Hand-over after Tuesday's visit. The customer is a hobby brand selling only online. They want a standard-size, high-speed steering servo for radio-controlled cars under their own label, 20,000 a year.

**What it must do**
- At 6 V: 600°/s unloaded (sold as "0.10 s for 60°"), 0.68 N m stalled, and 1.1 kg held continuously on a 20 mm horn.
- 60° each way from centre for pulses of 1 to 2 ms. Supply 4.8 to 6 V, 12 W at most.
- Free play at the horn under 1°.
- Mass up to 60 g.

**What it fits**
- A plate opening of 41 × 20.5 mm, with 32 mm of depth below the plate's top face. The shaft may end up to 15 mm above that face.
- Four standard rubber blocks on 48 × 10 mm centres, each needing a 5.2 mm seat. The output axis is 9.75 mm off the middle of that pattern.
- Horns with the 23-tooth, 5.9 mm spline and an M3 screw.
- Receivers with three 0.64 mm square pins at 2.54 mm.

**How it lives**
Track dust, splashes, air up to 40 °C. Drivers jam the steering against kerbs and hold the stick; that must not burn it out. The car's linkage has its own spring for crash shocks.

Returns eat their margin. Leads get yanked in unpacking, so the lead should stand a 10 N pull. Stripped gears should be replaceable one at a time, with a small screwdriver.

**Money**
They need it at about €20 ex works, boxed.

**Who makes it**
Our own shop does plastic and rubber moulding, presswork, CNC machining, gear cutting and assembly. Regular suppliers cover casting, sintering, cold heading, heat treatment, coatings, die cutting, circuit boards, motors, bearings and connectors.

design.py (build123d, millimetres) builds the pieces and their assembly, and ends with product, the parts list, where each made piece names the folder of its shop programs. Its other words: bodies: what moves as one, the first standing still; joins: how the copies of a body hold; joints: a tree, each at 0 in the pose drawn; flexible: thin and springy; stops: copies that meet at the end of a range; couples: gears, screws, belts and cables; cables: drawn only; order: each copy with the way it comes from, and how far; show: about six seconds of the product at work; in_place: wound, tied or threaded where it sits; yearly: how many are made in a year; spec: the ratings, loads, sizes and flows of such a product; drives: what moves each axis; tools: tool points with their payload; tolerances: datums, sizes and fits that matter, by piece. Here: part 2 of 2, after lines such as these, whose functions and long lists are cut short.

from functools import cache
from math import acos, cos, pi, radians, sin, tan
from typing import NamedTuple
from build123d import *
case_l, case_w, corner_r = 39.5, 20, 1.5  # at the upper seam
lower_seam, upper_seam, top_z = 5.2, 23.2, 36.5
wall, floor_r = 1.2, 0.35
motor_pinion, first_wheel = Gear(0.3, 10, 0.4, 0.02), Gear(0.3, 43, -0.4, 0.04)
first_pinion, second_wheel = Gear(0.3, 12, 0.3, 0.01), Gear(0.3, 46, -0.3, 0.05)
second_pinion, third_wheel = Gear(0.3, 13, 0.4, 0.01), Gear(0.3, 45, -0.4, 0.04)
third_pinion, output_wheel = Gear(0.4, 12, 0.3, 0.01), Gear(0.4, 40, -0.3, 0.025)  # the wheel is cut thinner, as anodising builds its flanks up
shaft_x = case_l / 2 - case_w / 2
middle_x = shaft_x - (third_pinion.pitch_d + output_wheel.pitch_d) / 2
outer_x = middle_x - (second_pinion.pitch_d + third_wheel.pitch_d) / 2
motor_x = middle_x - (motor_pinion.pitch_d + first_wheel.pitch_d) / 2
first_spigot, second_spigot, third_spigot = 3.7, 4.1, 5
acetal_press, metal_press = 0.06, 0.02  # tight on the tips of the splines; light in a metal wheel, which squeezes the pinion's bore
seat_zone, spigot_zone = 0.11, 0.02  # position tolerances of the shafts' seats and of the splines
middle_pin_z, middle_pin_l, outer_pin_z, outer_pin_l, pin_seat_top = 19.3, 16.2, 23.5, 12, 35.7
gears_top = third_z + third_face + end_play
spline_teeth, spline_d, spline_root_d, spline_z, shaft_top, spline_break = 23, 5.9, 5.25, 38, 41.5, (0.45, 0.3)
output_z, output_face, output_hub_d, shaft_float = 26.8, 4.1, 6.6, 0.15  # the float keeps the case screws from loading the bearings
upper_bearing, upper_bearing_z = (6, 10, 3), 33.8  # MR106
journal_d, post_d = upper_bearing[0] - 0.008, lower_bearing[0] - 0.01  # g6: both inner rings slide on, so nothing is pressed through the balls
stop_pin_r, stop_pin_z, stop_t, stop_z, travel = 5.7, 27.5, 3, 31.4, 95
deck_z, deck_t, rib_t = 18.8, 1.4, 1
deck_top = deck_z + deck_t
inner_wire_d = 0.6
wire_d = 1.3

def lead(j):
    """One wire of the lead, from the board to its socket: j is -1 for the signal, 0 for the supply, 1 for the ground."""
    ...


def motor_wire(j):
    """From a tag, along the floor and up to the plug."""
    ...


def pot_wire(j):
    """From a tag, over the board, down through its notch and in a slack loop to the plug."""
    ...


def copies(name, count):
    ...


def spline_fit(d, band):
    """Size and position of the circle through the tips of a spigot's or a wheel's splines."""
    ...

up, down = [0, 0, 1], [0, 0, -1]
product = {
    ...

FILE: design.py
    "stops": [{"joint": "output", "at": end, "between": ["Stop pin-1", "Gear cover-1"]} for end in (-travel, travel)],
    "couples": [
        {"follows": "third", "drive": "output", "ratio": -output_wheel.teeth / third_pinion.teeth, "between": ["Third pinion-1", "Output gear-1"]},
        {"follows": "second", "drive": "third", "ratio": -third_wheel.teeth / second_pinion.teeth, "between": ["Second pinion-1", "Third wheel-1"]},
        {"follows": "first", "drive": "second", "ratio": -second_wheel.teeth / first_pinion.teeth, "between": ["First pinion-1", "Second wheel-1"]},
        {"follows": "motor", "drive": "first", "ratio": -first_wheel.teeth / motor_pinion.teeth, "between": ["Motor pinion-1", "First wheel-1"]},
    ],
    # Through lead and bridge the motor takes 2 A and gives 5.7 mN m net; x 190 x 0.66 for teeth and pins = 0.71 N m stalled, a third of it for good. Unloaded, 19000 rpm / 190 = 0.10 s for 60 degrees
    "drives": [{"joint": "output", "by": ["Motor-1", "Motor rotor-1"], "rated": 0.22, "peak": 0.68, "speed": 600}],
    # The payload hangs on a 20 mm horn; none is fitted, so the tool point is the shaft's end
    "tools": [{"on": "Output gear-1", "at": [shaft_x, 0, shaft_top], "payload_kg": 1.1}],
    # Rails: 4.8 to 6 V, 2 A peak, from the receiver by the red and black wires of the lead (24 AWG) to J1; it feeds the bridge Q1 to Q4 (4 A).
    #        3.3 V, 10 mA, from the regulator U2; it feeds the controller U1 and the potentiometer.
    # Motor: from the bridge by two wires (28 AWG) and the plug at J2. The bridge drives and brakes alike both ways, and its legs are interlocked.
    # Potentiometer: three wires and the plug at J3, the wiper to U1's converter.
    # Command: pulses by the blue wire to U1, 1 to 2 ms for 60 degrees each way and 90 at most, short of the stops. No holding brake and no stop button: without pulses the bridge is off.
    # U1 is flashed at TP1 with the position loop. It works out the motor's current from drive and speed, keeps it to 2 A when reversing, and after 4 s of stall holds the coil to 1.5 W.
    "cables": [
        *[{"d": wire_d, "finish": f"{colour} plastic", "through": lead(j)} for j, colour in ((-1, "#1e82d2"), (0, "#be1e37"), (1, "black"))],
        *[{"d": inner_wire_d, "finish": f"{colour} plastic", "through": motor_wire(j)} for j, colour in ((-1, "brown"), (1, "orange"))],
        *[{"d": inner_wire_d, "finish": f"{colour} plastic", "through": pot_wire(j)} for j, colour in ((-1, "red"), (0, "yellow"), (1, "green"))],
    ],
    "order": [
        {"put": ["Middle case-1"]},
        {"group": "motor", "steps": [{"put": ["Motor-1", "Motor rotor-1"]}, {"put": ["Motor pinion-1"], "from": up, "travel": 5}]},
        {"put": ["@motor"], "from": down, "travel": 22},  # with its two wires and their plug
        {"put": copies("Motor screw", 2), "from": up, "travel": 12},  # with threadlocker
        {"put": ["Potentiometer-1", "Potentiometer shaft-1"], "from": down, "travel": 30},  # centred, with its three wires and their plug
        {"put": ["Potentiometer screw-1"], "from": down, "travel": 16},
        {"put": ["Insulating pad-1"], "from": down, "travel": 12},
        {"put": ["Middle pin-1", "Outer pin-1"], "from": up, "travel": 15},
        {"group": "first gear", "steps": [{"put": ["First wheel-1"]}, {"put": ["First pinion-1"], "from": up, "travel": 5}]},
        {"put": ["@first gear"], "from": up, "travel": 16},
        {"group": "second gear", "steps": [{"put": ["Second wheel-1"]}, {"put": ["Second pinion-1"], "from": up, "travel": 8}]},
        {"put": ["@second gear"], "from": up, "travel": 13},
        {"group": "output gear", "steps": [{"put": ["Output gear-1"]}, {"put": ["Stop pin-1"], "from": up, "travel": 16}, {"put": ["Drive insert-1"], "from": down, "travel": 8},
                                           {"put": ["Lower bearing inner ring-1", "Lower bearing outer ring-1"], "from": down, "travel": 5}]},
        {"put": ["@output gear"], "from": up, "travel": 12},  # stop pin toward +x; the insert's funnel turns the potentiometer's shaft into line
        {"group": "third gear", "steps": [{"put": ["Third wheel-1"]}, {"put": ["Third pinion-1"], "from": down, "travel": 5}]},
        {"put": ["@third gear"], "from": up, "travel": 16},
        {"put": ["Upper bearing inner ring-1", "Upper bearing outer ring-1"], "from": up, "travel": 10},  # slid on
        {"put": ["Gear cover-1"], "from": up, "travel": 22},  # after meshes, pins and the open bearing are greased
        # The plug comes crimped to its lead, which is threaded through the strain relief and soldered to the loose board
        {"put": ["Plug housing-1", *copies("Plug socket", 3)], "from": up, "travel": 10},
        {"group": "board", "steps": [{"put": ["Control board-1"]}, {"put": ["Motor header-1", "Potentiometer header-1"], "from": down, "travel": 4}]},
        {"put": ["@board"], "from": down, "travel": 10},  # flashed; the inner wires hang out of the case beside the motor
        {"put": ["Motor plug-1", "Potentiometer plug-1"], "from": down, "travel": 6},
        {"put": ["Strain relief-1"], "from": down, "travel": 6},
        {"put": ["Bottom cover-1"], "from": down, "travel": 10},
        {"put": copies("Case screw", 4), "from": down, "travel": 32},  # then a jig holds the shaft at centre for the first power-up, at which U1 stores that reading
        {"put": ["Label-1"], "from": up, "travel": 8},
        {"put": ["Twist tie-1"], "in_place": "tied"},
    ],
    # The gears' centres: the moulds are tuned to the seats, and each wheel is centred by the tips of its pinion's splines
    "tolerances": {
        "Middle case": {"datums": [[0, (case_w - wall) / 2, upper_seam], [middle_x, 0, deck_top], [shaft_x, post_d / 2, output_z + 1]],
                        "features": [{"at": [outer_x, 0, outer_pin_z + 1], "position": seat_zone}, {"at": [motor_x, 0, deck_z + 1], "position": seat_zone},
                                     {"at": [shaft_x, post_d / 2, output_z + 1], "position": seat_zone}]},
        "Gear cover": {"datums": [[0, (case_w - wall) / 2, upper_seam], [middle_x, 0, gears_top + 1], [shaft_x, 0, upper_bearing_z + 1]],
                       "features": [{"at": [outer_x, 0, gears_top + 1], "position": seat_zone}, {"at": [shaft_x, 0, upper_bearing_z + 1], "position": seat_zone}]},
        "Second pinion": spline_fit(second_spigot + metal_press, "js7"),
        "Second wheel": spline_fit(second_spigot, "JS7"),
        "Third pinion": spline_fit(third_spigot + metal_press, "js7"),
        "Third wheel": spline_fit(third_spigot, "JS7"),
    },
    "show": [{"move": {"output": 60}, "seconds": 1}, {"move": {"output": -60}, "seconds": 1.2}, {"move": {"output": 90}, "seconds": 1.4}, {"move": {"output": -90}, "seconds": 1.6}, {"move": {"output": 0}, "seconds": 0.8}],
    "spec": {"grams": 53, "volts": 6, "watts": 12, "mates": [["Output gear-1", "M3"]],
             "loads": [{"joint": "output", "newton_metres": 0.68}, {"on": "Output gear-1", "newtons": 34, "way": [0, 1, 0], "at": [shaft_x, 0, shaft_top]}]},
}
